**Background**

A forest and coast protection agency runs its own flight workshop. Its crews patrol woodland, shoreline and border areas on foot and by boat, and they see too little. The workshop wants an unmanned fixed-wing surveillance aircraft with a petrol engine and propeller. It takes off and lands on wheels and is flown by autopilot and radio.

**Goals**

- Carry 20 kg of payload, camera included, at a take-off mass of no more than 120 kg.
- Patrol at 50 to 70 knots for four hours.
- Give the camera a view to the horizon in flight, and shelter it from stones during take-off and landing.
- Supply 28 V and 500 W on board.
- Keep control for at least 30 minutes after the generator fails.
- Stay controllable after any one control lead is shorted.
- Let the ground crew stop the engine from a point at least 0.8 m from the propeller.

**Constraints**

- Four aircraft a year.
- Span up to 8 m and length up to 5 m. Taken apart for the trailer, no section may exceed 3.5 m.
- Flight loads of 3.8 g at 120 kg.
- Landings at 1.8 m/s of sink, from level to 5 degrees nose up, on paved strips. The aircraft must steer itself while taxiing.
- The agency's camera turret is given: a 200 mm ball, 6 kg, 28 V and 60 W. Its flat top lies 220 mm above the ball's centre and has four M5 threads on an 84 mm square.
- Outdoor use at 5 to 45 °C, in rain and salt air.
- The maker is a light-aircraft workshop with machining, welding, woodworking, sheet-metal, printing and plastics equipment. It has regular suppliers for castings, mouldings, composites, springs, electronics and surface treatment.

---

**A camera in front, a propeller behind, a tail above**

The camera decides the layout. A propeller in the nose would turn in its forward view and blow exhaust over it, so the engine goes to the rear of a pod. The tail then has to get past the propeller. Twin booms would have to stand wider than the 700 mm disc, close to where I want the wing panels to come off, 430 mm from the centre. One high boom needs only one joint. It passes about 40 mm above the blade tips.

The tail is an inverted V: two panels sloping down 27 degrees, with one moving surface each. A fin and tailplane would need a third panel. An upright V has as few panels, but its rudder action rolls the aircraft out of a turn, while the inverted one rolls it in. The price is low tail tips, which I must check in a flared landing.

At 120 kg the wing needs a sensible lift coefficient at 50 knots. With a 550 mm chord tapering to 300 mm over a span of 6,916 mm, the area is about 3.4 m². That gives 1,177 N / (405 Pa × 3.4 m²) = 0.85. An 8 m span would cut drag, but each panel would be 3.57 m long and miss the trailer limit. Mine are 3.03 m.

For power I assume a lift-to-drag ratio of 10 and 65% propeller efficiency. At 70 knots that takes 118 N × 36 m/s / 0.65 = 6.5 kW. The bought opposed twin gives about 26 N m at 6,500 rpm, or 17.6 kW, which leaves the rest for climb.

**Getting 3.8 g across the wing root**

Without the wing's own 22 kg, each side brings 98 kg × 3.8 g / 2 = 1.83 kN to the pod, acting about 1.4 m outside the centre ribs. That is 2.6 kN m. The joiner is a 50 × 5 mm tube of 7075-T6, with a section modulus of 7.2 cm³, so it sees about 360 MPa against a yield near 500. A cross pin through its stressed face would at least double that locally, so the joiner has no holes and floats in its sleeves. Two M5 screws a side, in the lightly bent 20 mm rear joiner, keep the panels on.

In each panel two bolted yokes pass the sleeve's load into an aluminium channel between the 7075 spar caps. Bolts carry what would otherwise peel a glue line. The skins are 0.8 mm ABS, too thin to hold an aerofoil alone, so 5 mm foam cores lined with glass run under them from root to tip.

**Landing without touching the propeller**

The main legs are 25 mm thick 7075 springs of about 46 N/mm each, in series with tyres of about 150 N/mm. With two thirds of the weight still on the wing, 1.8 m/s uses about 80 mm of travel and puts 2.8 kN on each wheel. The leg then sees about 240 MPa at its outer bolt holes. The legs are clamped under a 7075 channel, which is bolted between two aluminium plates on the firewall and the leg frame.

The nose leg is also a spring, a hardened 42CrMo4 tube of 20 × 4 mm. I estimate 1.9 kN on it in a level landing. Over 349 mm to its lower clamp that makes 0.66 kN m and 970 MPa, against about 1,300 at 45 HRC.

A steered nose wheel would need a servo and linkage at the end of this flexing leg. I let the wheel castor with 168 mm of trail, damped by disc springs, and steer by braking one main wheel.

**Camera, controls and wiring**

A fixed turret low enough to see the horizon would hang right behind the nose wheel. So a stepper motor lowers it 120 mm on a Tr8 × 2 screw, which holds without current. Lowered, the ball's centre is just under 50 mm below the keel. Drawn up, about 30 mm of the ball still shows. The carriage is printed nylon, which grows with heat and damp, so the top of one guide rod floats 2 mm each way.

An aileron has about 0.16 m² with a 100 mm chord. At 70 knots and a hinge-moment coefficient of 0.2 it asks for 2.5 N m. The servos are rated at 4 N m, and arm and horn are equally long. Each of these servos hangs on its own hatch with a loop of lead, so it comes out with the hatch.

Three signal buses serve the port surfaces, the starboard surfaces, and throttle, brakes, lift and turret; every 28 V outlet has its own fuse. Each bus has its own lead between autopilot and power board, because a short in one cable for all three would leave no surface under control. Two of these leads also bring the autopilot 12 V, each from its own converter. Diodes in the autopilot keep a short in one from draining the other. Plugs at the roots of wings, tail panels and boom mate as these are pushed home. The electrical loom runs mainly along one side of the tank and the fuel hose along the other.

**Making four a year**

Pod shells, hatch and skins are thermoformed ABS; the engine cowls are polycarbonate, for the heat. Shells, cowls and skins split along the centre plane or the chord plane, so they leave their moulds freely. Laminates would be lighter but mean hand lay-up for every part. I accepted the mass for quick, repeatable spares; for the pod shells that no longer holds, as the mass check below shows. Frames, trays and the ribs of wings and tail are routed plywood, most of which locates itself by slots and notches. Fairings, tips, air scoops and the nose wheel's mudguard are printed PA12, which needs no tools. Longerons are sawn spruce and the moving surfaces solid cedar. The boom is a 90 × 1.5 mm tube of 6061-T6.

Assembly starts at the firewall and works forward: centre ribs, main gear, longerons, then the frames further forward with the nose gear between them. The shells close over that skeleton. The tank goes in through the hatch, followed by its gate and the payload deck, and comes out in reverse. Engine, boom, tail and wings follow, then the propeller. The battery lifts over its stop and leaves by the same hatch.

**Check against the brief**

- **Take-off mass and payload:** at risk. The budget is 88 kg empty with the turret, which leaves 18 kg for fuel and 14 kg for more payload. My tally of the pieces in these materials is nearer 101 kg, still to be weighed. That leaves 19 kg for both.
- **Four hours at 50 to 70 knots:** about 12 kg of fuel at 60 knots, assuming 0.5 kg/kWh; to be tested. It works with the turret alone. With the full 20 kg and a 101 kg aircraft only 5 kg of fuel remains, and the target is missed. At 70 knots, 6.5 kW × 4 h × 0.5 kg/kWh and about 1 kg for the generator make 14 kg of fuel, so at least 101 + 14 + 14 − 120 = 9 kg must come off, plus what taller landing gear and balance weights add. Laminated pod shells, despite their hand lay-up, are only the start: as drawn the pair is about 2 m² of 2.5 mm ABS, or 5 to 6 kg, so other parts must follow, heaviest first.
- **View to the horizon:** met ahead and to the sides, except for narrow shadows of the legs. Astern it is only partly met: the propeller turns there, and the rear of the belly hides the horizon as soon as the nose is up. Is turning to look astern acceptable to the agency? **Shelter:** partly met, as the bottom of the ball still shows. Stones from the nose wheel would hit it if they rose at about 28 degrees or a little more; the mudguard on the nose fork catches those above 25 degrees. Bounced stones can still reach it, so the lift must draw the ball up about 40 mm further, under a higher payload deck, and a door must close the opening below it.
- **Turret mounting:** met. Its top sits 220 mm above the ball's centre, on four M5 screws in an 84 mm square.
- **28 V, 500 W:** met by rating: generator and regulator are bought for 500 W. Five servos at full current, camera and electronics take about 325 W. The output at patrol revs must still be read from the generator's curve.
- **Control after generator failure:** met. The 384 Wh battery carries that same load for over an hour, against 30 minutes.
- **One shorted lead:** met electrically, not yet shown in flight. An aileron and a ruddervator remain, whether the short is between autopilot and power board or from the board outward, and the autopilot keeps at least one of its two supplies. Whether that pair can hold the aircraft with the other two stuck at full travel has to be worked out, also without the airspeed sensor, which shares the port wing's lead.
- **Stop switch:** met, more than 0.9 m ahead of the propeller, where 0.8 m is asked.
- **Size:** met. Span 6.92 m, length 4.48 m, longest section 3.03 m; the limits are 8, 5 and 3.5 m.
- **Four a year:** not shown; the building hours have to be added up.
- **3.8 g:** met at the joiner by calculation; the complete wing and boom are to be load-tested.
- **Landing at 1.8 m/s:** level, met by calculation for a single landing, with about 60 mm under the propeller. At 5 degrees nose up about 19 mm remains, and the engine's rubber mounts may use most of it; the tail tips keep only about 13 mm, and a fully lowered ruddervator would touch: missed in that pose. The rest is to be tested. With the engine tilted its full 10 degrees the propeller sits 23 mm lower, and at 5 degrees nose up only 1 to 2 mm remains, which the rubber mounts will use up: missed. As drawn, that setting needs a flatter landing than the brief's. The landing gear must stand at least 100 mm × sin 25° × cos 27° − 13 mm = 25 mm taller to clear the ruddervator, and more if the mounts' measured sag needs it. Longer legs change the springs' rates and stresses, which have to be worked out again, this time with fatigue in the nose leg and at the main legs' bolt holes, whose edges see about double the 240 MPa.
- **Taxiing:** brake steering, to be tested.
- **Heat, rain and salt:** to be tested. The servo bays drain but are not sealed. The moving surfaces have no balance weights, so flutter belongs in the first flight tests. Each needs one ahead of its hinge before it flies, on an arm outside the skin, as the spar leaves only 6 mm inside. Their mass has to be worked out from the weighed surfaces, and the centre of gravity with it, as those on the tail move it aft.

**To do next; the model below has none of these changes yet**

1. Redraw the landing gear, the camera lift and the moving surfaces: holds up release.
2. Lighten and weigh the aircraft: holds up release.
3. Ask the agency about the view astern.
4. Work out control with one side's surfaces stuck: holds up release.

design.py (build123d, millimetres) builds the pieces and their assembly, and ends with product, the parts list, where each made piece names the folder of its shop programs. Its other words: bodies: what moves as one, the first standing still; joins: how the copies of a body hold; joints: a tree, each at 0 in the pose drawn; stops: copies that meet at the end of a range; loops: pins that close a linkage; couples: gears, screws, belts and cables; rolls: how it runs on the floor; cables: drawn only; order: each copy with the way it comes from, and how far; show: about six seconds of the product at work; along: threaded on before the wire is fixed; yearly: how many are made in a year; spec: the ratings, loads, sizes and flows of such a product; drives: what moves each axis; tools: tool points with their payload; balances: it walks, flies, swims or balances. Part 1 of 6:

FILE: design.py
"""A 120 kg pusher surveillance aircraft with a high boom and an inverted V-tail.

x runs to the port wing tip, y aft from the nose tip, z up from the floor.
Sided pieces are drawn for port and mirrored.
"""

import math
from bisect import bisect
from collections import namedtuple
from functools import cache, partial

from build123d import *


UP = (Align.CENTER, Align.CENTER, Align.MIN)
DOWN = (Align.CENTER, Align.CENTER, Align.MAX)
Bore = namedtuple("Bore", "at d depth tapped", defaults=[0])  # goes down the place's z; tapped: length of thread


def tan(degrees):
    return math.tan(math.radians(degrees))


def facing(point, way):
    """A place at the point whose z looks that way."""
    return Location(Plane(point, z_dir=way))


def mirrored(place, about="x"):
    """The place on the other side of the aircraft, for a piece that is symmetric across its own axis `about`."""
    p = Plane(place)
    origin, x, z = (Vector(-v.X, v.Y, v.Z) for v in (p.origin, p.x_dir, p.z_dir))
    return Location(Plane(origin, x_dir=-x if about == "x" else x, z_dir=-z if about == "z" else z))


def both(*places, about="x"):
    return [*places, *(mirrored(p, about) for p in places)]


def grid(x, y, z=0):
    return [Pos(i * x / 2, j * y / 2, z) for i in (1, -1) for j in (1, -1)]


def ring(diameter, count, first=0):
    return [Rot(0, 0, first + 360 * k / count) * Pos(diameter / 2, 0, 0) for k in range(count)]


FLIP, TO_X, TO_Y = Rot(180, 0, 0), Rot(0, 90, 0), Rot(-90, 0, 0)  # turn a piece's z to -z, +x and +y

# ---- Bonding
BOND = 0.06  # glue line between a shell and what is bonded to it
SEAM = 0.09  # each of two bonded shells stops this far from their parting plane
PLY, FRAME_PLY, MAIN_PLY = 6, 9, 12
PILOT, CLEAR, LID_HOLE, BOLT_HOLE = 2.2, 3.4, 4.5, 6.2  # for 2.9 mm tapping screws, M3, M4 and M6 in shear
TAPE, TAPE_GAP, TAPE_WIDTH = 0.5, 0.1, 40  # glass tape laps the seams of shells and skins from inside

POD_ROWS = [  # station, keel, waist, deck, half width, half width at the hump's crease, top, bulge of the hump
    (0, 573, 576, 579, 3, 1, 579, 0),
    (20, 551, 576, 599, 24, 10, 599, 0),
    (100, 519, 577, 632, 65, 27, 632, 0),
    (250, 468, 583, 689, 126, 46, 691, 0),
    (450, 421, 596, 750, 185, 56, 759, 0),
    (700, 404, 612, 807, 226, 74, 823, 0),
    (1000, 412, 628, 860, 247, 98, 917, 0),
    (1300, 415, 640, 889, 252, 118, 988, 0),
    (1600, 415, 638, 892, 242, 128, 1017, 0),
    (1890, 409, 600, 887, 186, 112, 1008, 8),
    (2100, 388, 530, 880, 106, 66, 995, 28),
    (2300, 366, 470, 868, 38, 20, 984, 44),
]
POD_FULLNESS = (2.4, 2.3)  # below and above the waist; 2 is an ellipse
POD_SPANS = 24
POD_WALL, LIP_WALL, PRINT_WALL = 2.5, 2, 2
NOSE_JOINT, NOSE_GAP, POD_END = 250, 0.2, 2270
HATCH = Pos(0, 420, 735) * Rot(2.8, 0, 0)  # on the sill, at the hatch's front edge
HATCH_LENGTH, HATCH_GAP, COWL_GAP, TRIM_RADIUS = 1030, 2.2, 1.5, 5
HATCH_SEAL = 3  # foam, squeezed by 27% into the gap
LIP_HEIGHT, LIP_START = 40, 160  # the lips begin where the opening is wider than the battery
HATCH_SCREW_STATIONS = (600, 870, 1140, 1400)
COWL_TOP = 765
COWL_SCREW_STATIONS = (1930, 2070, 2210)
CHEEK_ROWS = [  # station, half width, bottom, top
    (1560, 284, 448, 546),
    (1700, 282, 426, 550),
    (1890, 278, 404, 558),
    (2100, 268, 378, 570),
    (2180, 243, 376, 568),
    (2240, 196, 378, 560),
    (2300, 128, 382, 548),
]
CHEEK_FULLNESS, CHEEK_DRAFT, INLET = 2.9, 0.2, 1565
HEAT_MAT, HEAT_MAT_RUN = 1.5, (2070, 2262)  # lines each cheek round the cylinder and the silencer
SEAM_TAPES = {  # along the keel (0) or the top (1), from one station to another
    "Nose keel tape": (0, 258, 550),
    "Front keel tape": (0, 651, 948),
    "Rear keel tape": (0, 1190, 1785),
    "Nose roof tape": (1, 258, 412),
    "Hump roof tape": (1, 1458, 1879),
    "Rear roof tape": (1, 1896, 2262),
}

# ---- Frames and longerons
GEAR_FRAME, PAYLOAD_FRAME, TANK_FRAME, SPAR_FRAME, FIREWALL = 640, 950, 1420, 1650, 1881
SHIELD = 0.5  # the firewall's stainless face
DOUBLER = 3  # aluminium plates, bonded and bolted to the frames, that take the loads of main gear and boom into the plywood
ENGINE_BAY = FIREWALL + MAIN_PLY + SHIELD
DECK, FLOOR, BATTERY_FLOOR = 720, 490, 537
LOAD_PLY = 9  # the two trays that carry the battery and the payload through a landing
BATTERY_SEAT, PAYLOAD_SEAT = BATTERY_FLOOR + LOAD_PLY, DECK + LOAD_PLY
LONGERON, LONGERON_LENGTH = 15, FIREWALL + MAIN_PLY - GEAR_FRAME
LONGERON_SPOTS = [(s * x, z - LONGERON / 2) for x, z in ((120, FLOOR), (152, DECK)) for s in (1, -1)]
TAB = 60
LOOM_HOLE, LOOM_SPOT = 26, (185, 620)
FIREWALL_LOOM, WING_LOOM, FUEL_HOSE = (148, 610), (36, 803), 11
FIREWALL_PLUG_D = 28  # its hole squeezes the rubber round the leads by a tenth
LOOM_WAYS = {"generator": (0, -6, 6), "throttle": (-6, 1, 4), "ignition": (6, 1, 4), "sensors": (0, 6, 4)}  # x, z and diameter of each lead in the port holes
CAP_SCREWS = [Pos(0, NOSE_JOINT, 582) * TO_Y * p for p in grid(132, 120)]

# ---- Wing
SPAN, ROOT, ROOT_CHORD, TIP_CHORD, TIP_CAP = 6916, 430, 550, 300, 20
INCIDENCE, DIHEDRAL, SPAR_SHARE = 4, 0.8, 0.3
WING = Pos(0, 1735, 842) * Rot(-INCIDENCE, 0, 0)  # on the chord plane, at the main spar
PANEL = WING * Pos(ROOT, 0, 0) * Rot(0, -DIHEDRAL, 0)
BREAK, PANEL_LENGTH = 1420, SPAN / 2 - ROOT - TIP_CAP
SWEEP = math.degrees(math.atan((1 - SPAR_SHARE) * (ROOT_CHORD - TIP_CHORD) / (PANEL_LENGTH - BREAK)))
Flank = namedtuple("Flank", "nose slope")  # a Bezier nose, in chords, that runs into a flat
WING_UPPER = Flank(((0, 0), (0, 0.05), (0.16, 0.121), (0.4, 0.105), (0.62, 0.0665)), 0.175)
WING_LOWER = Flank(((0, 0), (0, 0.026), (0.07, 0.043), (0.2, 0.0384), (0.35, 0.0312)), 0.048)
EDGE, WING_WALL = 1.2, 0.8  # half the trailing edge; the outer face of a sandwich skin
CORE, CORE_NOSE = 5, 0.06  # the sandwich's foam with its inner face of glass; the share of the chord where it begins
INNER_SKIN, OUTER_SKIN = (0, BREAK - SEAM), (BREAK + SEAM, PANEL_LENGTH)  # each skin in two lengths
FAIRING_ROWS = [(50, 135, 2.7), (100, 122, 2.6), (150, 88, 2.25), (200, 45, 1.7), (250, 17, 1.27), (300, 4, 1.06), (350, 0, 1), (395, 0, 1), (440, 0, 1)]  # x, lead of the nose, depth of the underside
FAIRING_SPLIT, FAIRING_FLANGE = 48, (3, 6)  # two prints to a side, each with a flange to bond by: thickness, depth
FAIRING_SKIN, FAIRING_RIB, FAIRING_GAP, PANEL_GAP = 1.5, 5, 4.5, 1  # a fairing rides on the joiners as they bend: its skin, its end rib, and its gaps to the pod and to the panel
FAIRING_SEAL = (6, 6)  # foam, squeezed by a quarter into the gap to the pod: thickness, width
RIBS = (3, 226.5, 450, 930, BREAK, 1650, 2080, 2540, PANEL_LENGTH - PLY / 2)
RIB_HOLES, RIB_RIM = (0.12, 0.43, 0.56, 0.67), 14
CAP_THICK, CAP_BEND = 5, 60
SPAR_ROOT, SPAR_ROOT_END = (60, 21, 3), 560  # a channel between the caps, open forward: height, flange, wall
CAP_WIDTHS = ((0, 30), (SPAR_ROOT_END, 30), (BREAK, 20), (PANEL_LENGTH, 10))
WEB_JOINT, WEB_SPLICE, REAR_SPLICE = (RIBS[4] + RIBS[5]) / 2, (200, 4), (140, 22)  # the webs meet a half bay beyond the skins' joint; length and thickness; length and width
NOSE_TAPE_REACH = (0.16, 0.24, 0.2)  # shares of the curved flank that the tape covers: a wing's upper and lower, a tail's
Tube = namedtuple("Tube", "d wall length")
JOINER, WING_SLEEVE, CENTRE_SLEEVE = Tube(50, 5, 1752), Tube(54, 1.9, 445), Tube(54, 1.9, 355)  # the joiner has no holes, and floats between the third nose ribs
REAR_JOINER, REAR_SLEEVE = Tube(20, 3, 1310), Tube(23, 1.4, 235)
JOINER_PLAY, JOINER_LEAD_IN, LEAD_IN = 0.1, 2, 1  # both joiners are ground so much under size, and the honed sleeves are bonded in on them; chamfers of the large and the small tubes
JOINER_AT, REAR_JOINER_AT, WING_PLUG_AT = (-35, 18), (115, 17), (72, 17)
SLEEVE_START = ROOT + 1
YOKE_THICK, YOKE_RADIUS, YOKE_BORE, YOKE_BOLT_PITCH = 15, 35, WING_SLEEVE.d + 0.35, 17
YOKE_EASE = 0.25  # off the sides and shoulders of a yoke's tongue, which goes into the channel as extruded and seats only on its back
JOINER_SCREW_X = (590, 630)  # two screws keep each panel on, where the rear joiner is hardly bent
CENTRE_RIB_X, CENTRE_RIB_THICK, CENTRE_RIB_Z, CENTRE_BOLT_Z = 90, 15, (798, 898), 816
FRAME_BUSH_D, FRAME_BUSH_FLANGE, FRAME_BUSH_BORE = 32, (40, 2), 8.1  # spreads a wing bolt's load in the plywood
ROOT_PLUG_D, ROOT_PLUG_NOSE, ROOT_PLUG_SEAT, PANEL_SOCKET_D = 17.8, 8, 18, 12  # the plugs mate as a panel or the boom is pushed home
PITOT_LENGTH, PITOT_DROP, WEB_LOOM = 130, 36, RIBS[5] + 60
PITOT = Pos(RIBS[5] + PLY / 2 + 3 + BOND, -95, 0)

# ---- Boom and tail
BOOM_SLOPE = 2.1
BOOM = Pos(0, 1640, 951) * Rot(-BOOM_SLOPE, 0, 0)  # on the axis, at the boom's front end
BOOM_TUBE = Tube(90, 1.5, 2800)
BOOM_SOCKET = Tube(94, 1.9, 262)
RING_D, RING_EAR, RING_BOLT_X, RING_BOLT_DROPS, CAP_SPACER = 118, 11, 64, (6, 42), 18  # a ring round the socket on each of its frames; its bolts lie so far below the axis
PLUG_PIN = (6, 12)  # four of them lock the plug in the boom, and the socket keeps them in
SOCKET_CAP, BOOM_PLUG, BOOM_BOLT_PITCH, BOOM_LOOM, BOOM_CONNECTOR_PITCH = 8, 20, 56, 24, 54
COLLAR_START, COLLAR_LENGTH, COLLAR_D, TAIL_CONE = 633, 130, 114, 45
ANHEDRAL, TAIL_ROOT, TAIL_TIP, TAIL_ROOT_CHORD, TAIL_TIP_CHORD, TAIL_WALL = 27, 52, 1172, 378, 230, 1.2
TAIL_ON_BOOM = Pos(0, BOOM_TUBE.length, 0) * Rot(0, ANHEDRAL, 0)  # on the trailing edge
TAIL = BOOM * TAIL_ON_BOOM
TAIL_FLANK = Flank(((0, 0), (0, 0.035), (0.1, 0.072), (0.26, 0.074), (0.4, 0.06)), 0.1)
TAIL_RIBS = (TAIL_ROOT + PLY / 2, 300, 560, 860, TAIL_TIP - PLY / 2)
SPIGOT, SPIGOT_PLAY, SPIGOT_START, TAIL_SLEEVE = Tube(25, 4, 283), 0.06, 16, Tube(28, 1.4, 520)
TAIL_TUBE = Tube(20, 1, TAIL_RIBS[3] - TAIL_RIBS[1] + PLY)  # carries the bending on past the sleeve
SPIGOT_Y, TAIL_PIN_Y, TAIL_PLUG_Y, TAIL_SCREW_X, APEX_LENGTH, APEX_SCREW_X = -245, -325, -170, 90, 44, 30

# ---- Control surfaces, each with the same hinges, servo hatch and linkage
Surface = namedtuple("Surface", "edge upper lower wall bay hinges")  # edge: a place on the trailing edge; slopes of the flats; spanwise places
SURFACE_CHORD, SKIN_CUT, REAR_SPAR_FRONT, REAR_SPAR = 100, 102, 114, 8  # from the trailing edge
END_GAP = 2.5
AILERON_SPAR_LENGTH, RUDDER_SPAR_LENGTH = (RIBS[8] - RIBS[4] - PLY) / math.cos(math.radians(SWEEP)) - 1.2, TAIL_TIP - TAIL_ROOT - 2 * PLY - 2 * BOND
AILERON_MIDDLE, RUDDER_MIDDLE = (RIBS[8] - RIBS[4]) / 2 / math.cos(math.radians(SWEEP)) + (REAR_SPAR_FRONT - REAR_SPAR / 2) * tan(SWEEP), (TAIL_ROOT + TAIL_TIP) / 2
AILERON = Surface(Pos(BREAK, (1 - SPAR_SHARE) * ROOT_CHORD, 0) * Rot(0, 0, -SWEEP), *(f.slope / math.cos(math.radians(SWEEP)) for f in (WING_UPPER, WING_LOWER)), WING_WALL, 860, [AILERON_MIDDLE + k * 660 for k in (-1, 0, 1)])
RUDDERVATOR = Surface(Pos(), TAIL_FLANK.slope, TAIL_FLANK.slope, TAIL_WALL, 200, [RUDDER_MIDDLE + k * 500 for k in (-1, 0, 1)])
AILERON_RANGE, RUDDERVATOR_RANGE, THROTTLE_RANGE = [-15, 20], [-25, 25], [0, 75]
HINGE_HEIGHT, HINGE_LEG, HINGE_REACH, HINGE_KNUCKLE, HINGE_PIN = 11.2, 5, 26, 7, 3
ARM, ARM_THICK, PUSHROD, BALL_WIDTH, LINK_REACH = 28, 4, 65, 7, 22
SERVO_CASE, SERVO_EARS, SERVO_EAR, SERVO_TOP, SERVO_SHAFT = (42, 20, 42), 58, 3, 10, 18
SERVO_HEXAGON = (5, 4)  # across flats, length
SERVO_HOLES, SERVO_POST, SERVO_SOCKET = grid(51, 10), 12, 3
BAY_SIZE, BAY_OPENING, BAY_OFFSET, BAY_COVER, BAY_PLY = (90, 88), (62, 64), -21, 3, 4
GASKET, GASKET_SQUEEZED = 1, 0.85  # it beds the servo hatch; the bay is not sealed, and drains by the slot for the arm
BAY_SCREWS = [Pos(BAY_OFFSET, 0, 0) * p for p in grid(56, 76)]
SERVO_IN_BAY = Location(Plane((ARM_THICK / 2 - SERVO_SHAFT, 0, HINGE_HEIGHT), x_dir=(0, 1, 0), z_dir=(1, 0, 0)))
LINK_X = (ARM_THICK + BALL_WIDTH) / 2  # the pushrod runs beside the servo's arm, and between the cheeks of the horn
HORN_FOOT, HORN_WIDTH, HORN_CHEEK, HORN_SCREWS = 4, 34, 4, [Pos(x, 25, 0) for x in (12, -12)]

# ---- Landing gear
WHEEL_D, TYRE_WIDTH, RIM_D, FLANGE_D, HUB_HALF, HUB_WEB, RIM_FLANGE = 180, 60, 90, 104, 25, 16, 3
HUB_RECESS, HUB_BORE, HUB_CIRCLE, HUB_LIGHTENING = 80, 26, 58, 20
CASING, TUBE_WALL, VALVE_D, VALVE_NOTCH = 5, 1.2, 8, 10  # the valve passes between the hub's halves and out through a lightening hole
AXLE_D, BEARING_D, BEARING_WIDTH, SPACER_D, AXLE_BORE, AXLE_CAP = 15, 32, 9, 20, 10.5, 5  # bearing 6002-2RS
TRACK, MAIN_AXLE, NOSE_AXLE, KINGPIN_Y = 1670, 1840, 340, 172
BOW_THICK, BOW_WIDTHS, BOW_TOP, BOW_START, BOW_FOOT = 25, (40, 82, 36), 407.5, 2, 18
BOW_FLATS, BOW_BENDS = (205, 36), ((23, 970), (67, 200))  # straights; angle and inside radius, as the aircraft stands on them
BOW_CAMBER = 1.5  # the long bend is rolled so many degrees further: in the air the wheels hang 11 lower
CHANNEL_LENGTH, CHANNEL_WIDTH, CHANNEL_HEIGHT, CHANNEL_WALL = 240, 76, 55, 6
BOW_BOLT_X, CHANNEL_BOLT_X, CHANNEL_BOLT_Z, CHANNEL_BOLT_HOLE, CLAMP_PLATE = (22, 102), 62, 445, 10.2, 5
NUT_BAR, NUT_BAR_PAD = (232, 22, 12), (88, 62)  # lets a leg come off from below; its pad takes the inner bolts' pull to the beam's flanges
LEG_FRAME, LEG_FRAME_LOOM = FIREWALL - CHANNEL_WIDTH - 2 * DOUBLER - MAIN_PLY, (162, 614)
GEAR_BUSH_D, GEAR_BUSH_FLANGE = 20, (26, 2)
DOUBLER_TOP, LEG_DOUBLER_BOLTS, FIREWALL_DOUBLER_BOLTS, FIREWALL_DOUBLER_WINDOW = 576, ((150, 494), (168, 558)), ((140, 516), (150, 558)), (236, 160, 45)  # x and z; width, height, corner radius
DISC_D, DISC_THICK, DISC_SPACER, CALIPER_BOLT_Z = 100, 2, 30, 17  # the disc clears the runway when the leg is bent and the tyre is flat
CALIPER_FOOT, BRAKE_STROKE, BRAKE_LEVER, BRAKE_SWING = 10, 8, 18, 25  # each main wheel is braked by itself, which steers the aircraft
PIVOT_D, PIVOT_FLAT, PIVOT_Z, PIVOT_HEIGHT = 38, 16, 118, 58
KINGPIN_D, BUSH_D, BUSH_LENGTH, BUSH_FLANGE = 20, 23, 16.5, (30, 1.5)
FORK_WIDTH, FORK_THICK, FORK_HEIGHT, FORK_RADIUS = 68, 8, 35, 24
DISC_SPRING, DISC_SPRING_SQUEEZE, THRUST_WASHER = (25, 12.2, 0.7, 1.6), 0.3, (12.2, 28, 2)  # DIN 2093 C: outside, bore, thickness, free height; their 410 N damp the castor
KINGPIN_STUB, KINGPIN_CAP = 12, (32, 6)
GUARD_GAP, GUARD_WALL, GUARD_END = 11, 3, 38  # the mudguard's gap to the tyre; it ends so many degrees below the axle, 26 above the runway
KINGPIN_PLAY = 0.12  # the plastic bushes close in frost, heat and damp
NOSE_LEG, LEG_RAKE, LEG_HRC = Tube(20, 4, 850), 31, 45  # the leg is the nose gear's spring, of 44 N/mm: it is hardened as one with the pivot's housing
LEG_SWING = 9  # how far it bends up where it passes the shell
LEG = Pos(0, KINGPIN_Y + PIVOT_FLAT, 158) * Rot(LEG_RAKE - 90, 0, 0)  # at the foot, z up the leg
LEG_BLOCKS, LEG_BLOCK_SIZE, LEG_BLOCK_PITCH, LEG_BLOCK_SLIT = (600, 830), (40, 50, 30), 17, 2
KEEL_X, KEEL_Z, KEEL_TAB_Z = LEG_BLOCK_SIZE[0] / 2, (425, 636), 600

# ---- Power plant
ENGINE = Pos(0, 2110, 480)  # on the crank, at the cylinders
ENGINE_WIDTH, ENGINE_LENGTH, INTAKE_TOP, FLANGE_FACE, MOUNT_FACE, MOUNT_PITCH, GENERATOR_D = 468.5, 275, 208, 112, -70, 104, 104
THROTTLE_Z, THROTTLE_POST = 112, 40
CRANK_PICKUP, CRANK_PICKUP_SIZE = Pos(16, -43, 60), (26, 16, 12)
DUCT = Pos(158, 0, 0) * Rot(0, 0, 13.5) * Rot(90, 0, 0)  # on the port cylinder's axis; z looks up the cooling air's hose
DUCT_D, DUCT_ENDS = 76, (78, 200)  # the spigots of shroud and scoop, and where they end
PROP_D, PROP_PITCH, PROP_HUB, PROP_CIRCLE, PROP_FLANGE, PROP_PILOT, PROP_SPACER, CRUSH_PLATE = 700, 480, 50, 54, 72, 20, 78, 6
BLADE_ROWS = ((30, 44, 28), (70, 54, 24), (120, 64, 17), (180, 68, 12), (250, 62, 9), (305, 50, 6.5), (335, 36, 5), (PROP_D / 2, 20, 4))  # radius, chord, thickness
PROP = ENGINE * Pos(0, FLANGE_FACE, 0) * TO_Y * Rot(0, 0, 87.5)
TILT_Y, TILT_RANGE, TILT_ARM, TILT_ARM_ANGLES = 2165, 10, 175, (164, 192)  # two curved slots a side tilt the engine about an axis near the propeller, which so loses little height
MOUNT_SHEET, MOUNT_BEND, MOUNT_WIDTH, MOUNT_Z, CRADLE_Z, CRADLE_REACH = 5, 7.5, 236, (450, 670), (430, 542), 62
ISOLATOR_D, ISOLATOR_HEIGHT, ISOLATOR_STUD = 40, 30, 23
ISOLATORS = [Pos(0, ENGINE_BAY, 560) * TO_Y * p for p in grid(180, 180)]
TANK_SIZE, TANK_RADIUS, TANK_WALL, TANK_Y, BUNG_D, BUNG_Y = (260, 420, 270), 40, 3, 1644.5, 50, -135  # 26 litres; with its gate and the payload deck off, it slides forward and lifts out through the hatch
TANK_PAD, TANK_GATE, GATE_SCREW_PITCH = (120, 100, 16), (322, 112), (298, 84)
FILLER_SPIGOT, FEED_PIPE, VENT_PIPE, LEVEL_SENDER = Pos(0, -9, 0), Pos(-14, 12, 0), Pos(14, 12, 0), Pos(0, 18, 0)  # in the tank's stopper
FILLER_Z, FILLER_HOLE, FILLER_FLOOR, FILLER_DISH, FILLER_THREAD, FILLER_PIPE, FILLER_LENGTH = 968, 50, 13, 17, 32, 25, 45  # on the port side of the hump; depths from its skin
CLUNK, CLUNK_BEND, CLUNK_RUN = (20, 35), 195, 62  # diameter and length; its hose's bend and straight, to the rear of the tank's floor
TANK = Pos(0, TANK_Y, FLOOR + PLY + TANK_SIZE[2] / 2)
STRAP_WIDTH, STRAP_THICK, TANK_STRAP_Y = 25, 1.5, (1570, 1622)

# ---- Equipment
TURRET = Pos(0, 1072, 484)  # the ball's centre, drawn up for take-off and landing
TURRET_D, TURRET_OPENING, TURRET_NECK, TURRET_PITCH, CAMERA_TILT = 200, 210, 112, 84, 100  # the gap round the ball drains and airs the pod
LIFT, LIFT_STROKE = Pos(0, 1172, DECK), 120  # under the payload tray, on the lead screw; lowered, the ball's centre is 49 below the keel
LIFT_MOTOR, LIFT_MOTOR_PITCH, LIFT_PILOT, LEAD_SCREW, LEAD = (42, 55), 31, 22, (8, 150), 2  # NEMA 17 with Tr8 x 2, which holds without current
LIFT_NUT, LIFT_NUT_FLANGE, LIFT_NUT_CIRCLE = (10.2, 15), (22, 3.5), 16
ROD_D, ROD_PLAY, ROD_FOOT, GUIDE_D, GUIDE_BORE = 12, 0.06, (24, 60), 22, 14
ROD_SLEEVE, ROD_FLOAT = (5.3, 8, LOAD_PLY + 1), 2  # bore, outside, length; on it the starboard rod floats so far each way in a slot, as the nylon carriage grows and shrinks
CARRIAGE_DROP, CARRIAGE_DECK, CARRIAGE_RIB = 16, 6, (4, 32)
TRAY_WIDTH, POWER_TRAY, PAYLOAD_TRAY = 320, (660, 940), (965, 1410)
BATTERY_SIZE, BATTERY_Y = (160, 150, 120), 346  # in the nose for balance; it lifts over its rear stop and comes out through the hatch
BATTERY_STOP, BATTERY_STOP_Y = (120, 10), [BATTERY_Y + s * (BATTERY_SIZE[1] + PLY + 1) / 2 for s in (1, -1)]
BATTERY_PLUG = Pos(-58, BATTERY_SIZE[1] / 2 + 12, 75) * TO_Y
BOARD_SIZE, BOARD_HOLES, BOARD_THICK, BOARD_LIFT = (180, 110), (170, 100), 1.6, 10
BOARD = Pos(0, 810, DECK + PLY + BOARD_LIFT)
BOARD_POST_D, BOARD_POST_Y = 8, (27, -32)  # they bear the push on plugs and fuses
PLUG_ROW = 44  # the board's keyed and latching plugs stand in a rear and a front row
REAR_PLUGS = dict(zip(("starboard brake", "turret", "lift", "throttle", "port brake", "starboard wing", "starboard tail", "port tail", "port wing"), range(-68, 69, 17)))
FRONT_PLUGS = {"regulator": -72, "master switch": -53, "battery": -34, "video": -14, "modem": 2, "autopilot": 24, "stop switch": 52, "ignition": 70.5}
DAMPER_D, DAMPER_HEIGHT, DAMPER_THREAD, AVIONICS_SIZE, DAMPER_PITCH = 18, 18, 5, (220, 170), (190, 140)  # soft mounts, tuned below the engine's idle
AVIONICS = Pos(0, 1305, PAYLOAD_SEAT + DAMPER_HEIGHT)
Unit = namedtuple("Unit", "size at upper", defaults=[()])  # a cased unit with a 10 mm foot at each end; upper: where sockets stand above the row
UNIT_FOOT, SOCKET_PITCH, SOCKET_LENGTH = 3, 20, 12
AUTOPILOT = Unit((125, 94, 45), AVIONICS * Pos(34, 0, PLY), (-30, -10))
RECEIVER = Unit((50, 50, 22), AVIONICS * Pos(-65, 0, PLY) * Rot(0, 0, -90))
MODEM = Unit((120, 60, 32), Pos(105, 1090, PAYLOAD_SEAT) * Rot(0, 0, -90))
VIDEO = Unit((120, 60, 32), Pos(-105, 1090, PAYLOAD_SEAT) * Rot(0, 0, 90))
REGULATOR = Unit((150, 110, 60), Pos(0, 530, BATTERY_FLOOR) * FLIP * Rot(0, 0, -90))
IGNITION = Unit((100, 56, 30), Pos(0, ENGINE_BAY, 725) * TO_Y)
FUEL_VALVE = Unit((44, 30, 26), Pos(0, SPAR_FRAME, 868) * TO_Y * FLIP)  # above the fuel, on the tank's side of the firewall
SWITCH_STATIONS, SWITCH_Z = (1290, 1350), 660


# ======== Lofting

def faired(rows, stretch=lambda y: y):
    """The rows as smooth curves along the stations (natural cubic splines)."""
    s = [stretch(r[0]) for r in rows]
    h = [b - a for a, b in zip(s, s[1:])]
    columns = []
    for v in list(zip(*rows))[1:]:
        rate, bend = [(b - a) / k for a, b, k in zip(v, v[1:], h)], [0] * len(v)
        for _ in range(40):
            for i in range(1, len(v) - 1):
                bend[i] = (6 * (rate[i] - rate[i - 1]) - h[i - 1] * bend[i - 1] - h[i] * bend[i + 1]) / (2 * (h[i - 1] + h[i]))
        columns.append((v, bend))

    def row(y):
        i = min(max(bisect(s, stretch(y)) - 1, 0), len(h) - 1)
        b = (stretch(y) - s[i]) / h[i]
        a = 1 - b
        return [a * v[i] + b * v[i + 1] + ((a**3 - a) * m[i] + (b**3 - b) * m[i + 1]) * h[i] ** 2 / 6 for v, m in columns]

    return row


pod_row, cheek_row = faired(POD_ROWS, lambda y: math.sqrt(y + 2)), faired(CHEEK_ROWS)


def oval(angle, fullness):
    r = (abs(math.cos(angle)) ** fullness + abs(math.sin(angle)) ** fullness) ** (-1 / fullness)
    return r * math.cos(angle), r * math.sin(angle)


@cache
def pod_polygon(y):
    """Control points of the half section from the keel to the top: belly, shoulder and hump."""
    keel, waist, deck, width, crease, top, bulge = pod_row(y)
    below, above = POD_FULLNESS
    rise = lambda x: (1 - abs(x / width) ** above) ** (1 / above)
    shoulder, foot = math.atan2(rise(crease), crease / width), math.radians(20)
    points = [(width * u, waist + (waist - keel) * v) for u, v in (oval(math.pi / 2 * (k / 8 - 1), below) for k in range(8))]
    points += [(width * u, waist + (deck - waist) * v) for u, v in (oval(shoulder * k / 9, above) for k in range(9))]
    for k in range(8):
        angle = foot + (math.pi / 2 - foot) * k / 7
        x, share = crease * math.cos(angle) / math.cos(foot), (math.sin(angle) - math.sin(foot)) / (1 - math.sin(foot))
        points.append((x + bulge * math.sin(math.pi * k / 7), waist + (deck - waist) * rise(x) + (top - deck) * share))
    return [(-points[1][0], points[1][1]), *points, (-points[-2][0], points[-2][1])]


def pod(y, t):
    """The pod's port side at station y; t runs from 0 at the keel to 1 at the top."""
    i = min(max(int(t * POD_SPANS), 0), POD_SPANS - 1)
    u = t * POD_SPANS - i
    weights = ((1 - u) ** 3, 3 * u**3 - 6 * u * u + 4, -3 * u**3 + 3 * u * u + 3 * u + 1, u**3)
    x, z = (sum(w * p[k] for w, p in zip(weights, pod_polygon(y)[i:i + 4])) / 6 for k in (0, 1))
    return Vector(x, y, z)


def cheek(y, t):
    width, bottom, top = cheek_row(y)
    u, v = oval(math.pi * (t - 0.5), CHEEK_FULLNESS)
    return Vector(width * u, y, (top + bottom) / 2 + (top - bottom) / 2 * v * (1 - CHEEK_DRAFT * u))


def normal(form, y, t):
    return (form(y + 0.1, t) - form(y - 0.1, t)).cross(form(y, t + 1e-4) - form(y, t - 1e-4)).normalized()


def under(form, y, depth, t):
    """The point of station y that lies depth under the outer surface."""
    n = normal(form, y, t)
    return form(y, t) - Vector(n.X, 0, n.Z) * (depth / (n.X**2 + n.Z**2))


def curve(point, spans):
    ways = [(point(t + 1e-4) - point(t - 1e-4)) / (2e-4 * spans) for t in (0, 1)]
    return Edge.make_spline([point(k / spans) for k in range(spans + 1)], ways, parameters=list(range(spans + 1)), scale=False)


def closed(*parts):
    """A closed wire through edges and points, with straight lines between them."""
    ends = [(p @ 0, p @ 1) if isinstance(p, Edge) else (Vector(p), Vector(p)) for p in parts]
    edges = []
    for part, (_, end), (start, _) in zip(parts, ends, ends[1:] + ends[:1]):
        edges += [part] * isinstance(part, Edge) + ([Edge.make_line(end, start)] if (start - end).length > 1e-4 else [])
    return Wire(edges)


def section(point):
    """The whole section from its port half."""
    def side(way, t):
        p = point(t)
        return Vector(0 if t in (0, 1) else way * p.X, p.Y, p.Z)

    return closed(curve(partial(side, 1), POD_SPANS), curve(lambda t: side(-1, 1 - t), POD_SPANS))


def stations(first, last, step=50):
    count = math.ceil((last - first) / step)
    return [first + (last - first) * k / count for k in range(count + 1)]


@cache
def hull(form, depth, first, last, step=50):
    """The solid that lies depth under the form's surface."""
    return Solid.make_loft([section(partial(under, form, y, depth)) for y in stations(first, last, step)])


@cache
def half_shell(outside, inside, first, last):
    """The pod's port wall between two depths."""
    return Solid.make_loft([closed(curve(partial(under, pod, y, outside), POD_SPANS), curve(lambda t: under(pod, y, inside, 1 - t), POD_SPANS)) for y in stations(first, last)])


def block(x0, x1, y0, y1, z0, z1):
    return Solid.make_box(x1 - x0, y1 - y0, z1 - z0, Plane((x0, y0, z0)))


def pod_spot(y, z=None, x=None, form=pod):
    """The place on the pod's port side at a height, or on its belly at a width; z looks outward."""
    low, high = (0, 1) if x is None else (0, 0.3)
    for _ in range(30):
        t = (low + high) / 2
        low, high = (t, high) if (form(y, t).Z < z if x is None else form(y, t).X < x) else (low, t)
    return facing(form(y, t), normal(form, y, t))


def flank(shape, chord, depth, t):
    """Distance from the nose and height of a point depth under an aerofoil's curved part."""
    points = [Vector(u * chord, z * chord + (SEAM, 0, EDGE, EDGE, EDGE)[k]) for k, (u, z) in enumerate(shape.nose)]
    while len(points) > 2:
        points = [a + (b - a) * t for a, b in zip(points, points[1:])]
    way = (points[1] - points[0]).normalized()
    p = points[0] + (points[1] - points[0]) * t + Vector(way.Y, -way.X) * depth
    return p.X, p.Y


def flat(slope, from_edge, depth=0):
    """Height of an aerofoil's flat part."""
    return EDGE + slope * from_edge - depth * math.hypot(1, slope)


def height(shape, chord, from_nose, depth=0):
    if from_nose >= flank(shape, chord, depth, 1)[0]:
        return flat(shape.slope, chord - from_nose, depth)
    low, high = 0, 1
    for _ in range(30):
        t = (low + high) / 2
        low, high = (t, high) if flank(shape, chord, depth, t)[0] < from_nose else (low, t)
    return flank(shape, chord, depth, t)[1]


def flank_curve(x, nose, chord, shape, depth, side, backward=False, first=0):
    def point(t):
        y, z = flank(shape, chord, depth, first + (1 - first) * (1 - t if backward else t))
        return Vector(x, nose + y, side * z)

    return curve(point, 14)


def aerofoil(x, nose, chord, upper, lower, depth=0, short=0):
    """A closed section across x, cut off `short` ahead of the trailing edge."""
    end = nose + chord - short
    return closed(flank_curve(x, nose, chord, upper, depth, 1), (x, end, flat(upper.slope, short, depth)), (x, end, -flat(lower.slope, short, depth)), flank_curve(x, nose, chord, lower, depth, -1, True))


def skin_section(x, nose, chord, shape, wall, side):
    inside = flat(shape.slope, 0, wall)
    edge, low = nose + chord, max(inside, SEAM)
    return closed(flank_curve(x, nose, chord, shape, 0, side), (x, edge, side * EDGE), (x, edge, side * low), (x, edge - (low - inside) / shape.slope, side * low), flank_curve(x, nose, chord, shape, wall, side, True))


def thickened(shape, by):
    return Flank(tuple((u, z * by) for u, z in shape.nose), shape.slope * by)


def wing_at(x):
    """Nose and chord of the wing panel."""
    chord = ROOT_CHORD - (ROOT_CHORD - TIP_CHORD) * max(x - BREAK, 0) / (PANEL_LENGTH - BREAK)
    return -SPAR_SHARE * chord, chord


def tail_at(x):
    chord = TAIL_ROOT_CHORD - (TAIL_ROOT_CHORD - TAIL_TIP_CHORD) * (x - TAIL_ROOT) / (TAIL_TIP - TAIL_ROOT)
    return -chord, chord


def drill(bores):
    """Cuts the bores in the part that is being built; a thread has its core hole below it."""
    for b in bores:
        with Locations(b.at):
            Cylinder(b.d / 2, b.tapped or b.depth, align=DOWN, mode=Mode.SUBTRACT)
            if 0 < b.tapped < b.depth:
                Cylinder((b.d - PITCHES[b.d]) / 2, b.depth, align=DOWN, mode=Mode.SUBTRACT)


PITCHES = {3: 0.5, 4: 0.7, 5: 0.8, 6: 1, 8: 1.25, 10: 1.5, 12: 1, 32: 1.5}


def other_hand(piece):
    with BuildPart() as part:
        add(mirror(piece, Plane.YZ, mode=Mode.PRIVATE))
    return part.part


def other_bores(bores):
    return [b._replace(at=mirrored(b.at)) for b in bores]


def tube(size, bores=(), start=0, lead_in=0):
    with BuildPart() as part:
        with BuildSketch(Plane.XY.offset(start)):
            Circle(size.d / 2)
            Circle(size.d / 2 - size.wall, mode=Mode.SUBTRACT)
        extrude(amount=size.length)
        if lead_in:
            chamfer(part.edges().filter_by(GeomType.CIRCLE).group_by(SortBy.RADIUS)[-1], lead_in)
        drill(bores)
    return part.part


def ground(size, play):
    return size._replace(d=size.d - play, wall=size.wall - play / 2)


def turned(*outline, bores=()):
    """A round piece from its (radius, z) outline."""
    with BuildPart() as part:
        with BuildSketch(Plane.XZ):
            Polygon(*outline, align=None)
        revolve(axis=Axis.Z)
        drill(bores)
    return part.part


def chamfered(d, z0, z1, bore=0, edge=0.5):
    """The outline of a round piece with lead-ins at both ends."""
    return [(bore / 2, z0), (d / 2 - edge, z0), (d / 2, z0 + edge), (d / 2, z1 - edge), (d / 2 - edge, z1), (bore / 2, z1)]


# ======== Pod

SHELL_RUN = (NOSE_JOINT - 30, POD_END + 30)
COWL_RUN = (FIREWALL - 40, POD_END + 30, 25)
LIP_DEPTHS = (POD_WALL + 0.1, POD_WALL + 0.1 + LIP_WALL)
ON_JOINER, ON_REAR_JOINER, ON_WING_PLUG = (WING * Pos(0, *at) * TO_X for at in (JOINER_AT, REAR_JOINER_AT, WING_PLUG_AT))
SHELL_HOLES = [(ON_JOINER, CENTRE_SLEEVE.d + 4), (ON_REAR_JOINER, REAR_JOINER.d + 4), (ON_WING_PLUG, 20)]
HATCH_SCREWS = [pod_spot(y, HATCH.position.Z + (y - HATCH.position.Y) * tan(HATCH.orientation.X) + LIP_HEIGHT / 4) for y in HATCH_SCREW_STATIONS]
COWL_SCREWS = [pod_spot(y, COWL_TOP - LIP_HEIGHT / 4) for y in COWL_SCREW_STATIONS]
LUG_SCREW = pod_spot(ENGINE_BAY + 13, x=18, form=cheek)
BRAKE_LEAD, VENT = pod_spot(1725, x=90), mirrored(pod_spot(1750, x=70))
FILLER = pod_spot(TANK_Y + BUNG_Y + FILLER_SPIGOT.position.Y, FILLER_Z)
SWITCHES = [pod_spot(y, SWITCH_Z) for y in SWITCH_STATIONS]


def through_wall(places, d=LID_HOLE):
    return [Bore(at * Pos(0, 0, 2), d, 12) for at in places]


SHELL_BORES = [Bore(LEG * Pos(0, -LEG_SWING / 2, 420) * FLIP, NOSE_LEG.d + 3 + LEG_SWING, 140), *through_wall([BRAKE_LEAD], 8)]  # nose leg
PORT_SHELL_BORES, VENT_BORES = [*through_wall(SWITCHES, 12.2), Bore(FILLER * Pos(0, 0, 2), FILLER_HOLE, 30)], through_wall([VENT], 10)
HATCH_BORES = through_wall([HATCH.inverse() * at for at in both(*HATCH_SCREWS)])
HATCH_LIP_BORES = HATCH_BORES[:len(HATCH_SCREWS)]
COWL_BORES, COWL_LIP_BORES = through_wall([*COWL_SCREWS, LUG_SCREW]), through_wall(COWL_SCREWS)


def hatch_opening():
    with Locations((-HATCH_GAP, -HATCH_GAP)):
        RectangleRounded(HATCH_LENGTH + 2 * HATCH_GAP, 400, TRIM_RADIUS, align=Align.MIN)


def side_openings():
    """What is trimmed from a shell, seen from the side: for hatch, cowl, gear beam and the tubes at the wing root."""
    with BuildSketch(Plane.YZ) as openings:
        with Locations(Pos(HATCH.position.Y, HATCH.position.Z) * Rot(0, 0, HATCH.orientation.X)):
            hatch_opening()
        with Locations((ENGINE_BAY - COWL_GAP, COWL_TOP + COWL_GAP)):
            RectangleRounded(500, 500, TRIM_RADIUS, align=(Align.MIN, Align.MAX))
        with Locations((MAIN_AXLE - CHANNEL_WIDTH / 2 - 1, BOW_TOP + CHANNEL_HEIGHT - 12)):
            RectangleRounded(2 * CHANNEL_WIDTH, 200, TRIM_RADIUS, align=(Align.MIN, Align.MAX))
        for at, d in SHELL_HOLES:
            with Locations((at.position.Y, at.position.Z)):
                Circle(d / 2)
    return openings.sketch


@cache
def pod_shell():
    with BuildPart() as shell:
        add(half_shell(0, POD_WALL, *SHELL_RUN))
        add(block(SEAM, 400, NOSE_JOINT + NOSE_GAP, POD_END, 0, 1200), mode=Mode.INTERSECT)
        extrude(side_openings(), amount=400, both=True, mode=Mode.SUBTRACT)
        drill([*SHELL_BORES, Bore(TURRET, TURRET_OPENING, TURRET_D / 2)])
    return shell.part


def make_port_shell():
    with BuildPart() as shell:
        add(pod_shell())
        drill(PORT_SHELL_BORES)  # switches and fuel filler
    return shell.part


def make_starboard_shell():
    with BuildPart() as shell:
        add(other_hand(pod_shell()))
        drill(VENT_BORES)
    return shell.part


def make_seam_tape(seam, first, last):
    """Half of it is laid in the port shell, and the starboard shell closes onto the other half."""
    def across(y):
        step = 0.01 * TAPE_WIDTH / 6 / pod(y, abs(seam - 0.01)).X
        half = lambda depth: [under(pod, y, depth, abs(seam - k * step)) for k in range(4)]
        arch = lambda points: [Vector(-p.X, p.Y, p.Z) for p in points[:0:-1]] + points
        return closed(*(Edge.make_spline(p, parameters=list(range(len(p)))) for p in (arch(half(POD_WALL + TAPE_GAP)), arch(half(POD_WALL + TAPE_GAP + TAPE))[::-1])))

    with BuildPart() as tape:
        add(Solid.make_loft([across(y) for y in stations(first, last, 40)]))
    return tape.part


def make_filler_dish():
    """Bonded under the shell's hole: a flat seat for the filler, from which spilt fuel runs off outside."""
    with BuildPart() as dish:
        add(FILLER.inverse() * hull(pod, POD_WALL + TAPE_GAP, FILLER.position.Y - 80, FILLER.position.Y + 80, 20))
        Cylinder(FILLER_HOLE / 2 + 8, 2 * FILLER_DISH, mode=Mode.INTERSECT)
        drill([Bore(Pos(), FILLER_HOLE, FILLER_FLOOR), Bore(Pos(), FILLER_THREAD + 0.4, FILLER_DISH)])
    return dish.part


@cache
def pod_roof():
    def across(y):
        arc = lambda depth: [under(pod, y, depth, k / POD_SPANS) for k in range(9, POD_SPANS + 1)]
        arch = lambda points: points + [Vector(-p.X, p.Y, p.Z) for p in points[-2::-1]]
        return closed(*(Edge.make_spline(p, parameters=list(range(len(p)))) for p in (arch(arc(0)), arch(arc(POD_WALL))[::-1])))

    return HATCH.inverse() * Solid.make_loft([across(y) for y in stations(HATCH.position.Y - 40, HATCH.position.Y + HATCH_LENGTH + 40)])


def make_hatch():
    with BuildPart() as hatch:
        add(pod_roof())
        add(block(-400, 400, 0, HATCH_LENGTH, 0, 400), mode=Mode.INTERSECT)
        drill(HATCH_BORES)
    return hatch.part


def make_hatch_seal():
    """Stuck all round the edge of the opening and notched where it turns a corner; drawn at its free thickness."""
    squeeze = HATCH_SEAL - HATCH_GAP
    with BuildPart() as seal:
        add(pod_roof())
        with BuildSketch(Plane.YZ):
            hatch_opening()
            with Locations((squeeze, squeeze)):
                Rectangle(HATCH_LENGTH - 2 * squeeze, 500, align=Align.MIN, mode=Mode.SUBTRACT)
            with Locations((squeeze, squeeze), (HATCH_LENGTH - squeeze, squeeze)):
                Circle(squeeze, mode=Mode.SUBTRACT)
        extrude(amount=400, both=True, mode=Mode.INTERSECT)
    return seal.part


@cache
def make_port_hatch_lip():
    with BuildPart() as lip:
        add(HATCH.inverse() * half_shell(*LIP_DEPTHS, *SHELL_RUN))
        add(block(10, 400, LIP_START, HATCH_LENGTH - 10, -LIP_HEIGHT / 2, LIP_HEIGHT / 2), mode=Mode.INTERSECT)
        drill(HATCH_LIP_BORES)
    return lip.part


def make_starboard_hatch_lip():
    return other_hand(make_port_hatch_lip())


@cache
def make_port_cowl_lip():
    with BuildPart() as lip:
        add(half_shell(*LIP_DEPTHS, *SHELL_RUN))
        add(block(10, 400, ENGINE_BAY + 5, POD_END - 20, COWL_TOP - LIP_HEIGHT / 2, COWL_TOP + LIP_HEIGHT / 2), mode=Mode.INTERSECT)
        drill(COWL_LIP_BORES)
    return lip.part


def make_starboard_cowl_lip():
    return other_hand(make_port_cowl_lip())


@cache
def make_port_cowl():
    with BuildPart() as cowl:
        add(hull(pod, 0, *COWL_RUN))
        add(hull(cheek, 0, *COWL_RUN))
        add(block(0.3, 400, ENGINE_BAY + 0.2, POD_END, 0, COWL_TOP), mode=Mode.INTERSECT)
        add(hull(pod, POD_WALL, *COWL_RUN), mode=Mode.SUBTRACT)
        add(hull(cheek, POD_WALL, *COWL_RUN), mode=Mode.SUBTRACT)
        drill(COWL_BORES)
    return cowl.part


def make_starboard_cowl():
    return other_hand(make_port_cowl())


@cache
def make_port_heat_mat():
    with BuildPart() as mat:
        add(hull(cheek, POD_WALL + TAPE_GAP, *COWL_RUN))
        add(block(60, 400, *HEAT_MAT_RUN, 0, COWL_TOP), mode=Mode.INTERSECT)
        add(hull(cheek, POD_WALL + TAPE_GAP + HEAT_MAT, *COWL_RUN), mode=Mode.SUBTRACT)
        add(hull(pod, -1, *COWL_RUN), mode=Mode.SUBTRACT)
    return mat.part


def make_starboard_heat_mat():
    return other_hand(make_port_heat_mat())


LUG_INSERTS = both(LUG_SCREW * Pos(0, 0, -POD_WALL - BOND))


def make_cowl_lug():
    with BuildPart() as lug:
        add(hull(cheek, POD_WALL + BOND, *COWL_RUN))
        add(block(-28, 28, ENGINE_BAY, ENGINE_BAY + 24, 0, LUG_SCREW.position.Z + 26), mode=Mode.INTERSECT)
        drill([Bore(at * Pos(0, 0, 1), 5, 12) for at in LUG_INSERTS])
    return lug.part


@cache
def make_port_air_scoop():
    """A closed duct that ends in a spigot for the hose to the cylinder's shroud; its back is bonded to the shell."""
    run, beside = (INLET - 5, ENGINE_BAY + 20, 40), (INLET - 40, ENGINE_BAY + 40)
    side, end, spigot = CHANNEL_LENGTH / 2 + 8, ENGINE_BAY - COWL_GAP, ENGINE * DUCT * Pos(0, 0, DUCT_ENDS[1])
    room = (hull(cheek, POD_WALL, *run) & block(side + PRINT_WALL, 400, INLET - 1, end - PRINT_WALL, 0, COWL_TOP)) - hull(pod, -BOND - PRINT_WALL, *beside)
    with BuildPart() as scoop:
        add(hull(cheek, 0, *run))
        add(block(side, 400, INLET, end, 0, COWL_TOP), mode=Mode.INTERSECT)
        with Locations(spigot):
            Cylinder(DUCT_D / 2, 38, align=UP)
        add(room, mode=Mode.SUBTRACT)
        add(hull(pod, -BOND, *beside), mode=Mode.SUBTRACT)
        drill([Bore(spigot * FLIP, DUCT_D - 2 * PRINT_WALL, 40)])
    return scoop.part


def make_starboard_air_scoop():
    return other_hand(make_port_air_scoop())


def make_nose_cap():
    flange = 10
    along = lambda first, last: [first + (last - first) * (k / 12) ** 2 for k in range(13)]
    with BuildPart() as cap:
        add(Solid.make_loft([section(partial(pod, y)) for y in along(0.3, NOSE_JOINT)]))
        add(Solid.make_loft([section(partial(under, pod, y, PRINT_WALL)) for y in along(14, NOSE_JOINT - flange)]), mode=Mode.SUBTRACT)
        drill([Bore(Pos(0, NOSE_JOINT, pod_row(NOSE_JOINT)[1]) * TO_Y, 140, flange + 1), *(Bore(at, 5, flange + 1) for at in CAP_SCREWS)])
    return cap.part


def make_boom_collar():
    r = BOOM_TUBE.d / 2 + BOND
    with BuildPart() as collar:
        with BuildSketch(Plane.XZ):
            with BuildLine():
                ThreePointArc((COLLAR_D / 2, 0), (COLLAR_D / 2 - 3.5, COLLAR_LENGTH / 2), (r + 1.5, COLLAR_LENGTH))
                Polyline((r + 1.5, COLLAR_LENGTH), (r, COLLAR_LENGTH), (r, COLLAR_LENGTH - 22), (COLLAR_D / 2 - 6.5, COLLAR_LENGTH / 2), (COLLAR_D / 2 - 3, 0), (COLLAR_D / 2, 0))
            make_face()
        revolve(axis=Axis.Z)
    return collar.part


# ---- Frames, longerons and trays

def frame_outline(y, thickness):
    """The pod's inside at the narrower face of a frame, as x and z."""
    def point(t):
        front, rear = (under(pod, at, POD_WALL + BOND, t) for at in (y + NOSE_GAP, y + thickness))
        n = normal(pod, y, t)
        n = Vector(n.X, 0, n.Z).normalized()
        p = front + n * min((rear - front).dot(n), 0)
        return Vector(p.X, p.Z)

    return Face(section(point))

def frame(y, thickness, top=1200, windows=(), holes=(), slots=(), longerons=LONGERON_SPOTS):
    """A plywood frame. windows: x, z, width, height, corner radius; holes: x, z, diameter; slots: x, z, width, height."""
    with BuildPart() as part:
        with BuildSketch(Plane.XZ):
            add(frame_outline(y, thickness))
            Rectangle(800, 2 * top, mode=Mode.INTERSECT)
            for x, z, width, high, radius in windows:
                with Locations((x, z)):
                    RectangleRounded(width, high, radius, mode=Mode.SUBTRACT)
            for x, z, d in holes:
                with Locations((x, z)):
                    Circle(d / 2, mode=Mode.SUBTRACT)
            for x, z, width, high in slots:
                with Locations((x, z)):
                    Rectangle(width + 0.4, high + 0.4, mode=Mode.SUBTRACT)
            for spot in longerons:
                with Locations(spot):
                    Rectangle(LONGERON + 0.2, LONGERON + 0.2, mode=Mode.SUBTRACT)
        extrude(amount=thickness, dir=(0, 1, 0))
    return part.part


def pair(x, *rest):
    return [(x, *rest), (-x, *rest)]


def spots(places, d):
    return [(at.position.X, at.position.Z, d) for at in places]


def feet(unit):
    """Where the screws of a cased unit sit, on top of its feet."""
    length, width, _ = unit.size
    return [unit.at * p for p in (grid(length + 10, width - 20, UNIT_FOOT) if width > 80 else [Pos(s * (length / 2 + 5), 0, UNIT_FOOT) for s in (1, -1)])]


def socket_window(y, thickness):
    middle = BOOM.position.Z - (y + thickness / 2 - BOOM.position.Y) * tan(BOOM_SLOPE)
    return 0, middle, BOOM_SOCKET.d + 0.1, BOOM_SOCKET.d + 0.16 + thickness * tan(BOOM_SLOPE), BOOM_SOCKET.d / 2


def on_socket(y):
    """The middle of a boom ring that lies behind station y; z looks aft."""
    return Pos(0, y, socket_window(y, DOUBLER)[1]) * TO_Y


def tape_notch(y, seam):
    return 0, pod(y, seam).Z, 3 * TAPE_WIDTH, (9, 13)[seam]


KEEL_SLOTS = pair(KEEL_X + FRAME_PLY / 2, KEEL_TAB_Z, FRAME_PLY, TAB)
BATTERY_SLOT = (0, BATTERY_FLOOR + LOAD_PLY / 2, TAB, LOAD_PLY)
LOOM_HOLES = pair(*LOOM_SPOT, LOOM_HOLE)
GATE_SCREWS = [Pos(0, TANK_FRAME - FRAME_PLY, TANK.position.Z) * TO_Y * FLIP * p for p in grid(*GATE_SCREW_PITCH)]
BOOM_RINGS, RING_BOLTS = [on_socket(SPAR_FRAME + MAIN_PLY), on_socket(FIREWALL - DOUBLER)], [Pos(s * RING_BOLT_X, drop, 0) for s in (1, -1) for drop in RING_BOLT_DROPS]
SOCKET_SCREWS = [BOOM_RINGS[0] * at * Pos(0, 0, DOUBLER) for at in RING_BOLTS]  # through ring, spar frame and spacers into the socket's cap
FIREWALL_BOLTS = [*(BOOM_RINGS[1] * at * FLIP for at in RING_BOLTS), *both(*(Pos(x, FIREWALL - DOUBLER, z) * TO_Y * FLIP for x, z in FIREWALL_DOUBLER_BOLTS))]
LEG_FRAME_BOLTS = both(*(Pos(x, LEG_FRAME + MAIN_PLY + DOUBLER, z) * TO_Y for x, z in LEG_DOUBLER_BOLTS))
LEG_FRAME_WINDOW = (0, DECK, TANK_SIZE[0] + 8, 2 * (DECK - FLOOR), TANK_RADIUS + 4)
FIREWALL_HOLES = [*pair(*FIREWALL_LOOM, LOOM_HOLE), *spots(ISOLATORS, 9), *spots(FIREWALL_BOLTS, BOLT_HOLE)]


def make_nose_frame():
    return frame(NOSE_JOINT, PLY, holes=[(0, 610, 80), *spots(CAP_SCREWS, 4.5)], slots=[BATTERY_SLOT], longerons=())


def make_nose_gear_frame():
    return frame(GEAR_FRAME, FRAME_PLY, DECK, [*pair(105, 600, 110, 160, 30), (0, 420, NOSE_LEG.d + 4, 70, 10)], slots=[*KEEL_SLOTS, BATTERY_SLOT])


def make_payload_frame():
    return frame(PAYLOAD_FRAME, FRAME_PLY, DECK, pair(130, 600, 150, 160, 30), slots=KEEL_SLOTS)


def make_tank_frame():
    """Open at the top, so that the tank passes."""
    windows = [(0, DECK, TANK_SIZE[0] + 8, 2 * (DECK - FLOOR - 4), 20), *pair(198, 610, 56, 130, 26)]
    return frame(TANK_FRAME, FRAME_PLY, DECK, windows, spots(GATE_SCREWS, LID_HOLE), [tape_notch(TANK_FRAME, 0)])


def make_tank_gate():
    """Screwed across the tank frame; it presses the tank's front pad."""
    with BuildPart() as gate:
        with BuildSketch(Plane.XZ):
            RectangleRounded(*TANK_GATE, 10)
            with Locations(*grid(*GATE_SCREW_PITCH)):
                Circle(LID_HOLE / 2, mode=Mode.SUBTRACT)
            with Locations((100, 0), (-100, 0)):
                Circle(28, mode=Mode.SUBTRACT)
        extrude(amount=FRAME_PLY)
    return gate.part


def make_tank_stop():
    """Under the rear pad: it stands higher than the engine's studs, so that the tank never meets them."""
    with BuildPart() as stop:
        Box(*TANK_PAD[:2], MAIN_PLY, align=UP)
    return stop.part


def make_spar_frame():
    width, _, high = TANK_SIZE
    windows = [(0, FLOOR + (high + 12) / 2, width + 8, high + 12, 4), socket_window(SPAR_FRAME, MAIN_PLY)]
    holes = [*LOOM_HOLES, *pair(*WING_LOOM, LOOM_HOLE), *pair(CENTRE_RIB_X, CENTRE_BOLT_Z, FRAME_BUSH_D + 2 * BOND), *spots(feet(FUEL_VALVE), PILOT), *spots(SOCKET_SCREWS, BOLT_HOLE)]
    return frame(SPAR_FRAME, MAIN_PLY, windows=windows, holes=holes, slots=[tape_notch(SPAR_FRAME, seam) for seam in (0, 1)])


def make_leg_frame():
    """Reaches up both sides of the tank, so that the shells take its share of a landing on one wheel."""
    holes = [*pair(CHANNEL_BOLT_X, CHANNEL_BOLT_Z, GEAR_BUSH_D + 2 * BOND), *spots(LEG_FRAME_BOLTS, BOLT_HOLE), *pair(*LEG_FRAME_LOOM, LOOM_HOLE)]
    return frame(LEG_FRAME, MAIN_PLY, DECK, [LEG_FRAME_WINDOW], holes)


def make_leg_doubler():
    return frame(LEG_FRAME + MAIN_PLY, DOUBLER, DOUBLER_TOP, [LEG_FRAME_WINDOW], [*pair(CHANNEL_BOLT_X, CHANNEL_BOLT_Z, CHANNEL_BOLT_HOLE), *spots(LEG_FRAME_BOLTS, BOLT_HOLE)])


def make_firewall_doubler():
    holes = [*pair(CHANNEL_BOLT_X, CHANNEL_BOLT_Z, CHANNEL_BOLT_HOLE), *spots(FIREWALL_BOLTS, BOLT_HOLE), *spots(ISOLATORS, 23)]
    return frame(FIREWALL - DOUBLER, DOUBLER, DOUBLER_TOP, [(0, DOUBLER_TOP, *FIREWALL_DOUBLER_WINDOW)], holes)


def make_firewall():
    holes = [*FIREWALL_HOLES, *pair(CENTRE_RIB_X, CENTRE_BOLT_Z, FRAME_BUSH_D + 2 * BOND), *pair(CHANNEL_BOLT_X, CHANNEL_BOLT_Z, GEAR_BUSH_D + 2 * BOND), *spots(feet(IGNITION), PILOT)]
    return frame(FIREWALL, MAIN_PLY, windows=[socket_window(FIREWALL, MAIN_PLY)], holes=holes)


def make_firewall_shield():
    flanges = [*pair(CENTRE_RIB_X, CENTRE_BOLT_Z, FRAME_BUSH_FLANGE[0] + 0.4), *pair(CHANNEL_BOLT_X, CHANNEL_BOLT_Z, GEAR_BUSH_FLANGE[0] + 0.4)]
    holes = [*FIREWALL_HOLES, *flanges, *spots(feet(IGNITION), CLEAR), (0, socket_window(ENGINE_BAY, 0)[1], BOOM_SOCKET.d + 0.6)]
    return frame(ENGINE_BAY - SHIELD, SHIELD, holes=holes, longerons=())


TRAY_SCREWS = {tray: [Pos(0, sum(tray) / 2, top) * p for p in grid(2 * LONGERON_SPOTS[2][0], tray[1] - tray[0] - 60)] for tray, top in ((POWER_TRAY, DECK + PLY), (PAYLOAD_TRAY, PAYLOAD_SEAT))}


def make_floor_longeron():
    with BuildPart() as longeron:
        Box(LONGERON, LONGERON_LENGTH, LONGERON, align=(Align.CENTER, Align.MIN, Align.CENTER))
    return longeron.part


DECK_LONGERON_BORES = [Bore(Pos(0, at.position.Y - GEAR_FRAME, LONGERON / 2), PILOT, LONGERON + 1) for tray in TRAY_SCREWS.values() for at in tray[:2]]


def make_deck_longeron():
    with BuildPart() as longeron:
        add(make_floor_longeron())
        drill(DECK_LONGERON_BORES)
    return longeron.part


def tray(width, first, last, holes=(), windows=(), tabs=(), mortises=(), thickness=PLY):
    """A plywood plate between two stations. holes: place, diameter; windows: x, y, width, length, corner radius; tabs: station, length; mortises: stations."""
    with BuildPart() as part:
        with BuildSketch():
            with Locations((0, (first + last) / 2)):
                RectangleRounded(width, last - first, 5)
            for y, length in tabs:
                with Locations((0, y)):
                    Rectangle(TAB, length)
            for y in mortises:
                with Locations((0, y)):
                    Rectangle(TAB + 0.4, PLY + 0.4, mode=Mode.SUBTRACT)
            for at, d in holes:
                with Locations((at.position.X, at.position.Y)):
                    Circle(d / 2, mode=Mode.SUBTRACT)
            for x, y, wide, length, radius in windows:
                with Locations((x, y)):
                    RectangleRounded(wide, length, radius, mode=Mode.SUBTRACT)
        extrude(amount=thickness)
    return part.part


def sized(places, d):
    return [(at, d) for at in places]


BOARD_BOLTS = [BOARD * p for p in grid(*BOARD_HOLES)]
DAMPERS = [AVIONICS * p for p in grid(*DAMPER_PITCH, -DAMPER_HEIGHT)]
LIFT_RODS = [LIFT * Pos(x, 0, 0) for x, _ in LONGERON_SPOTS[:2]]
LIFT_MOTOR_SCREWS = [LIFT * p * FLIP for p in grid(LIFT_MOTOR_PITCH, LIFT_MOTOR_PITCH)]


def make_battery_tray():
    first = NOSE_JOINT + PLY
    tabs, air = [(first, 2 * PLY - 1), (GEAR_FRAME, 2 * FRAME_PLY - 1)], (0, REGULATOR.at.position.Y, 80, 120, 20)
    return tray(BATTERY_SIZE[0], first, GEAR_FRAME, sized(feet(REGULATOR), CLEAR), [air], tabs, BATTERY_STOP_Y, thickness=LOAD_PLY)
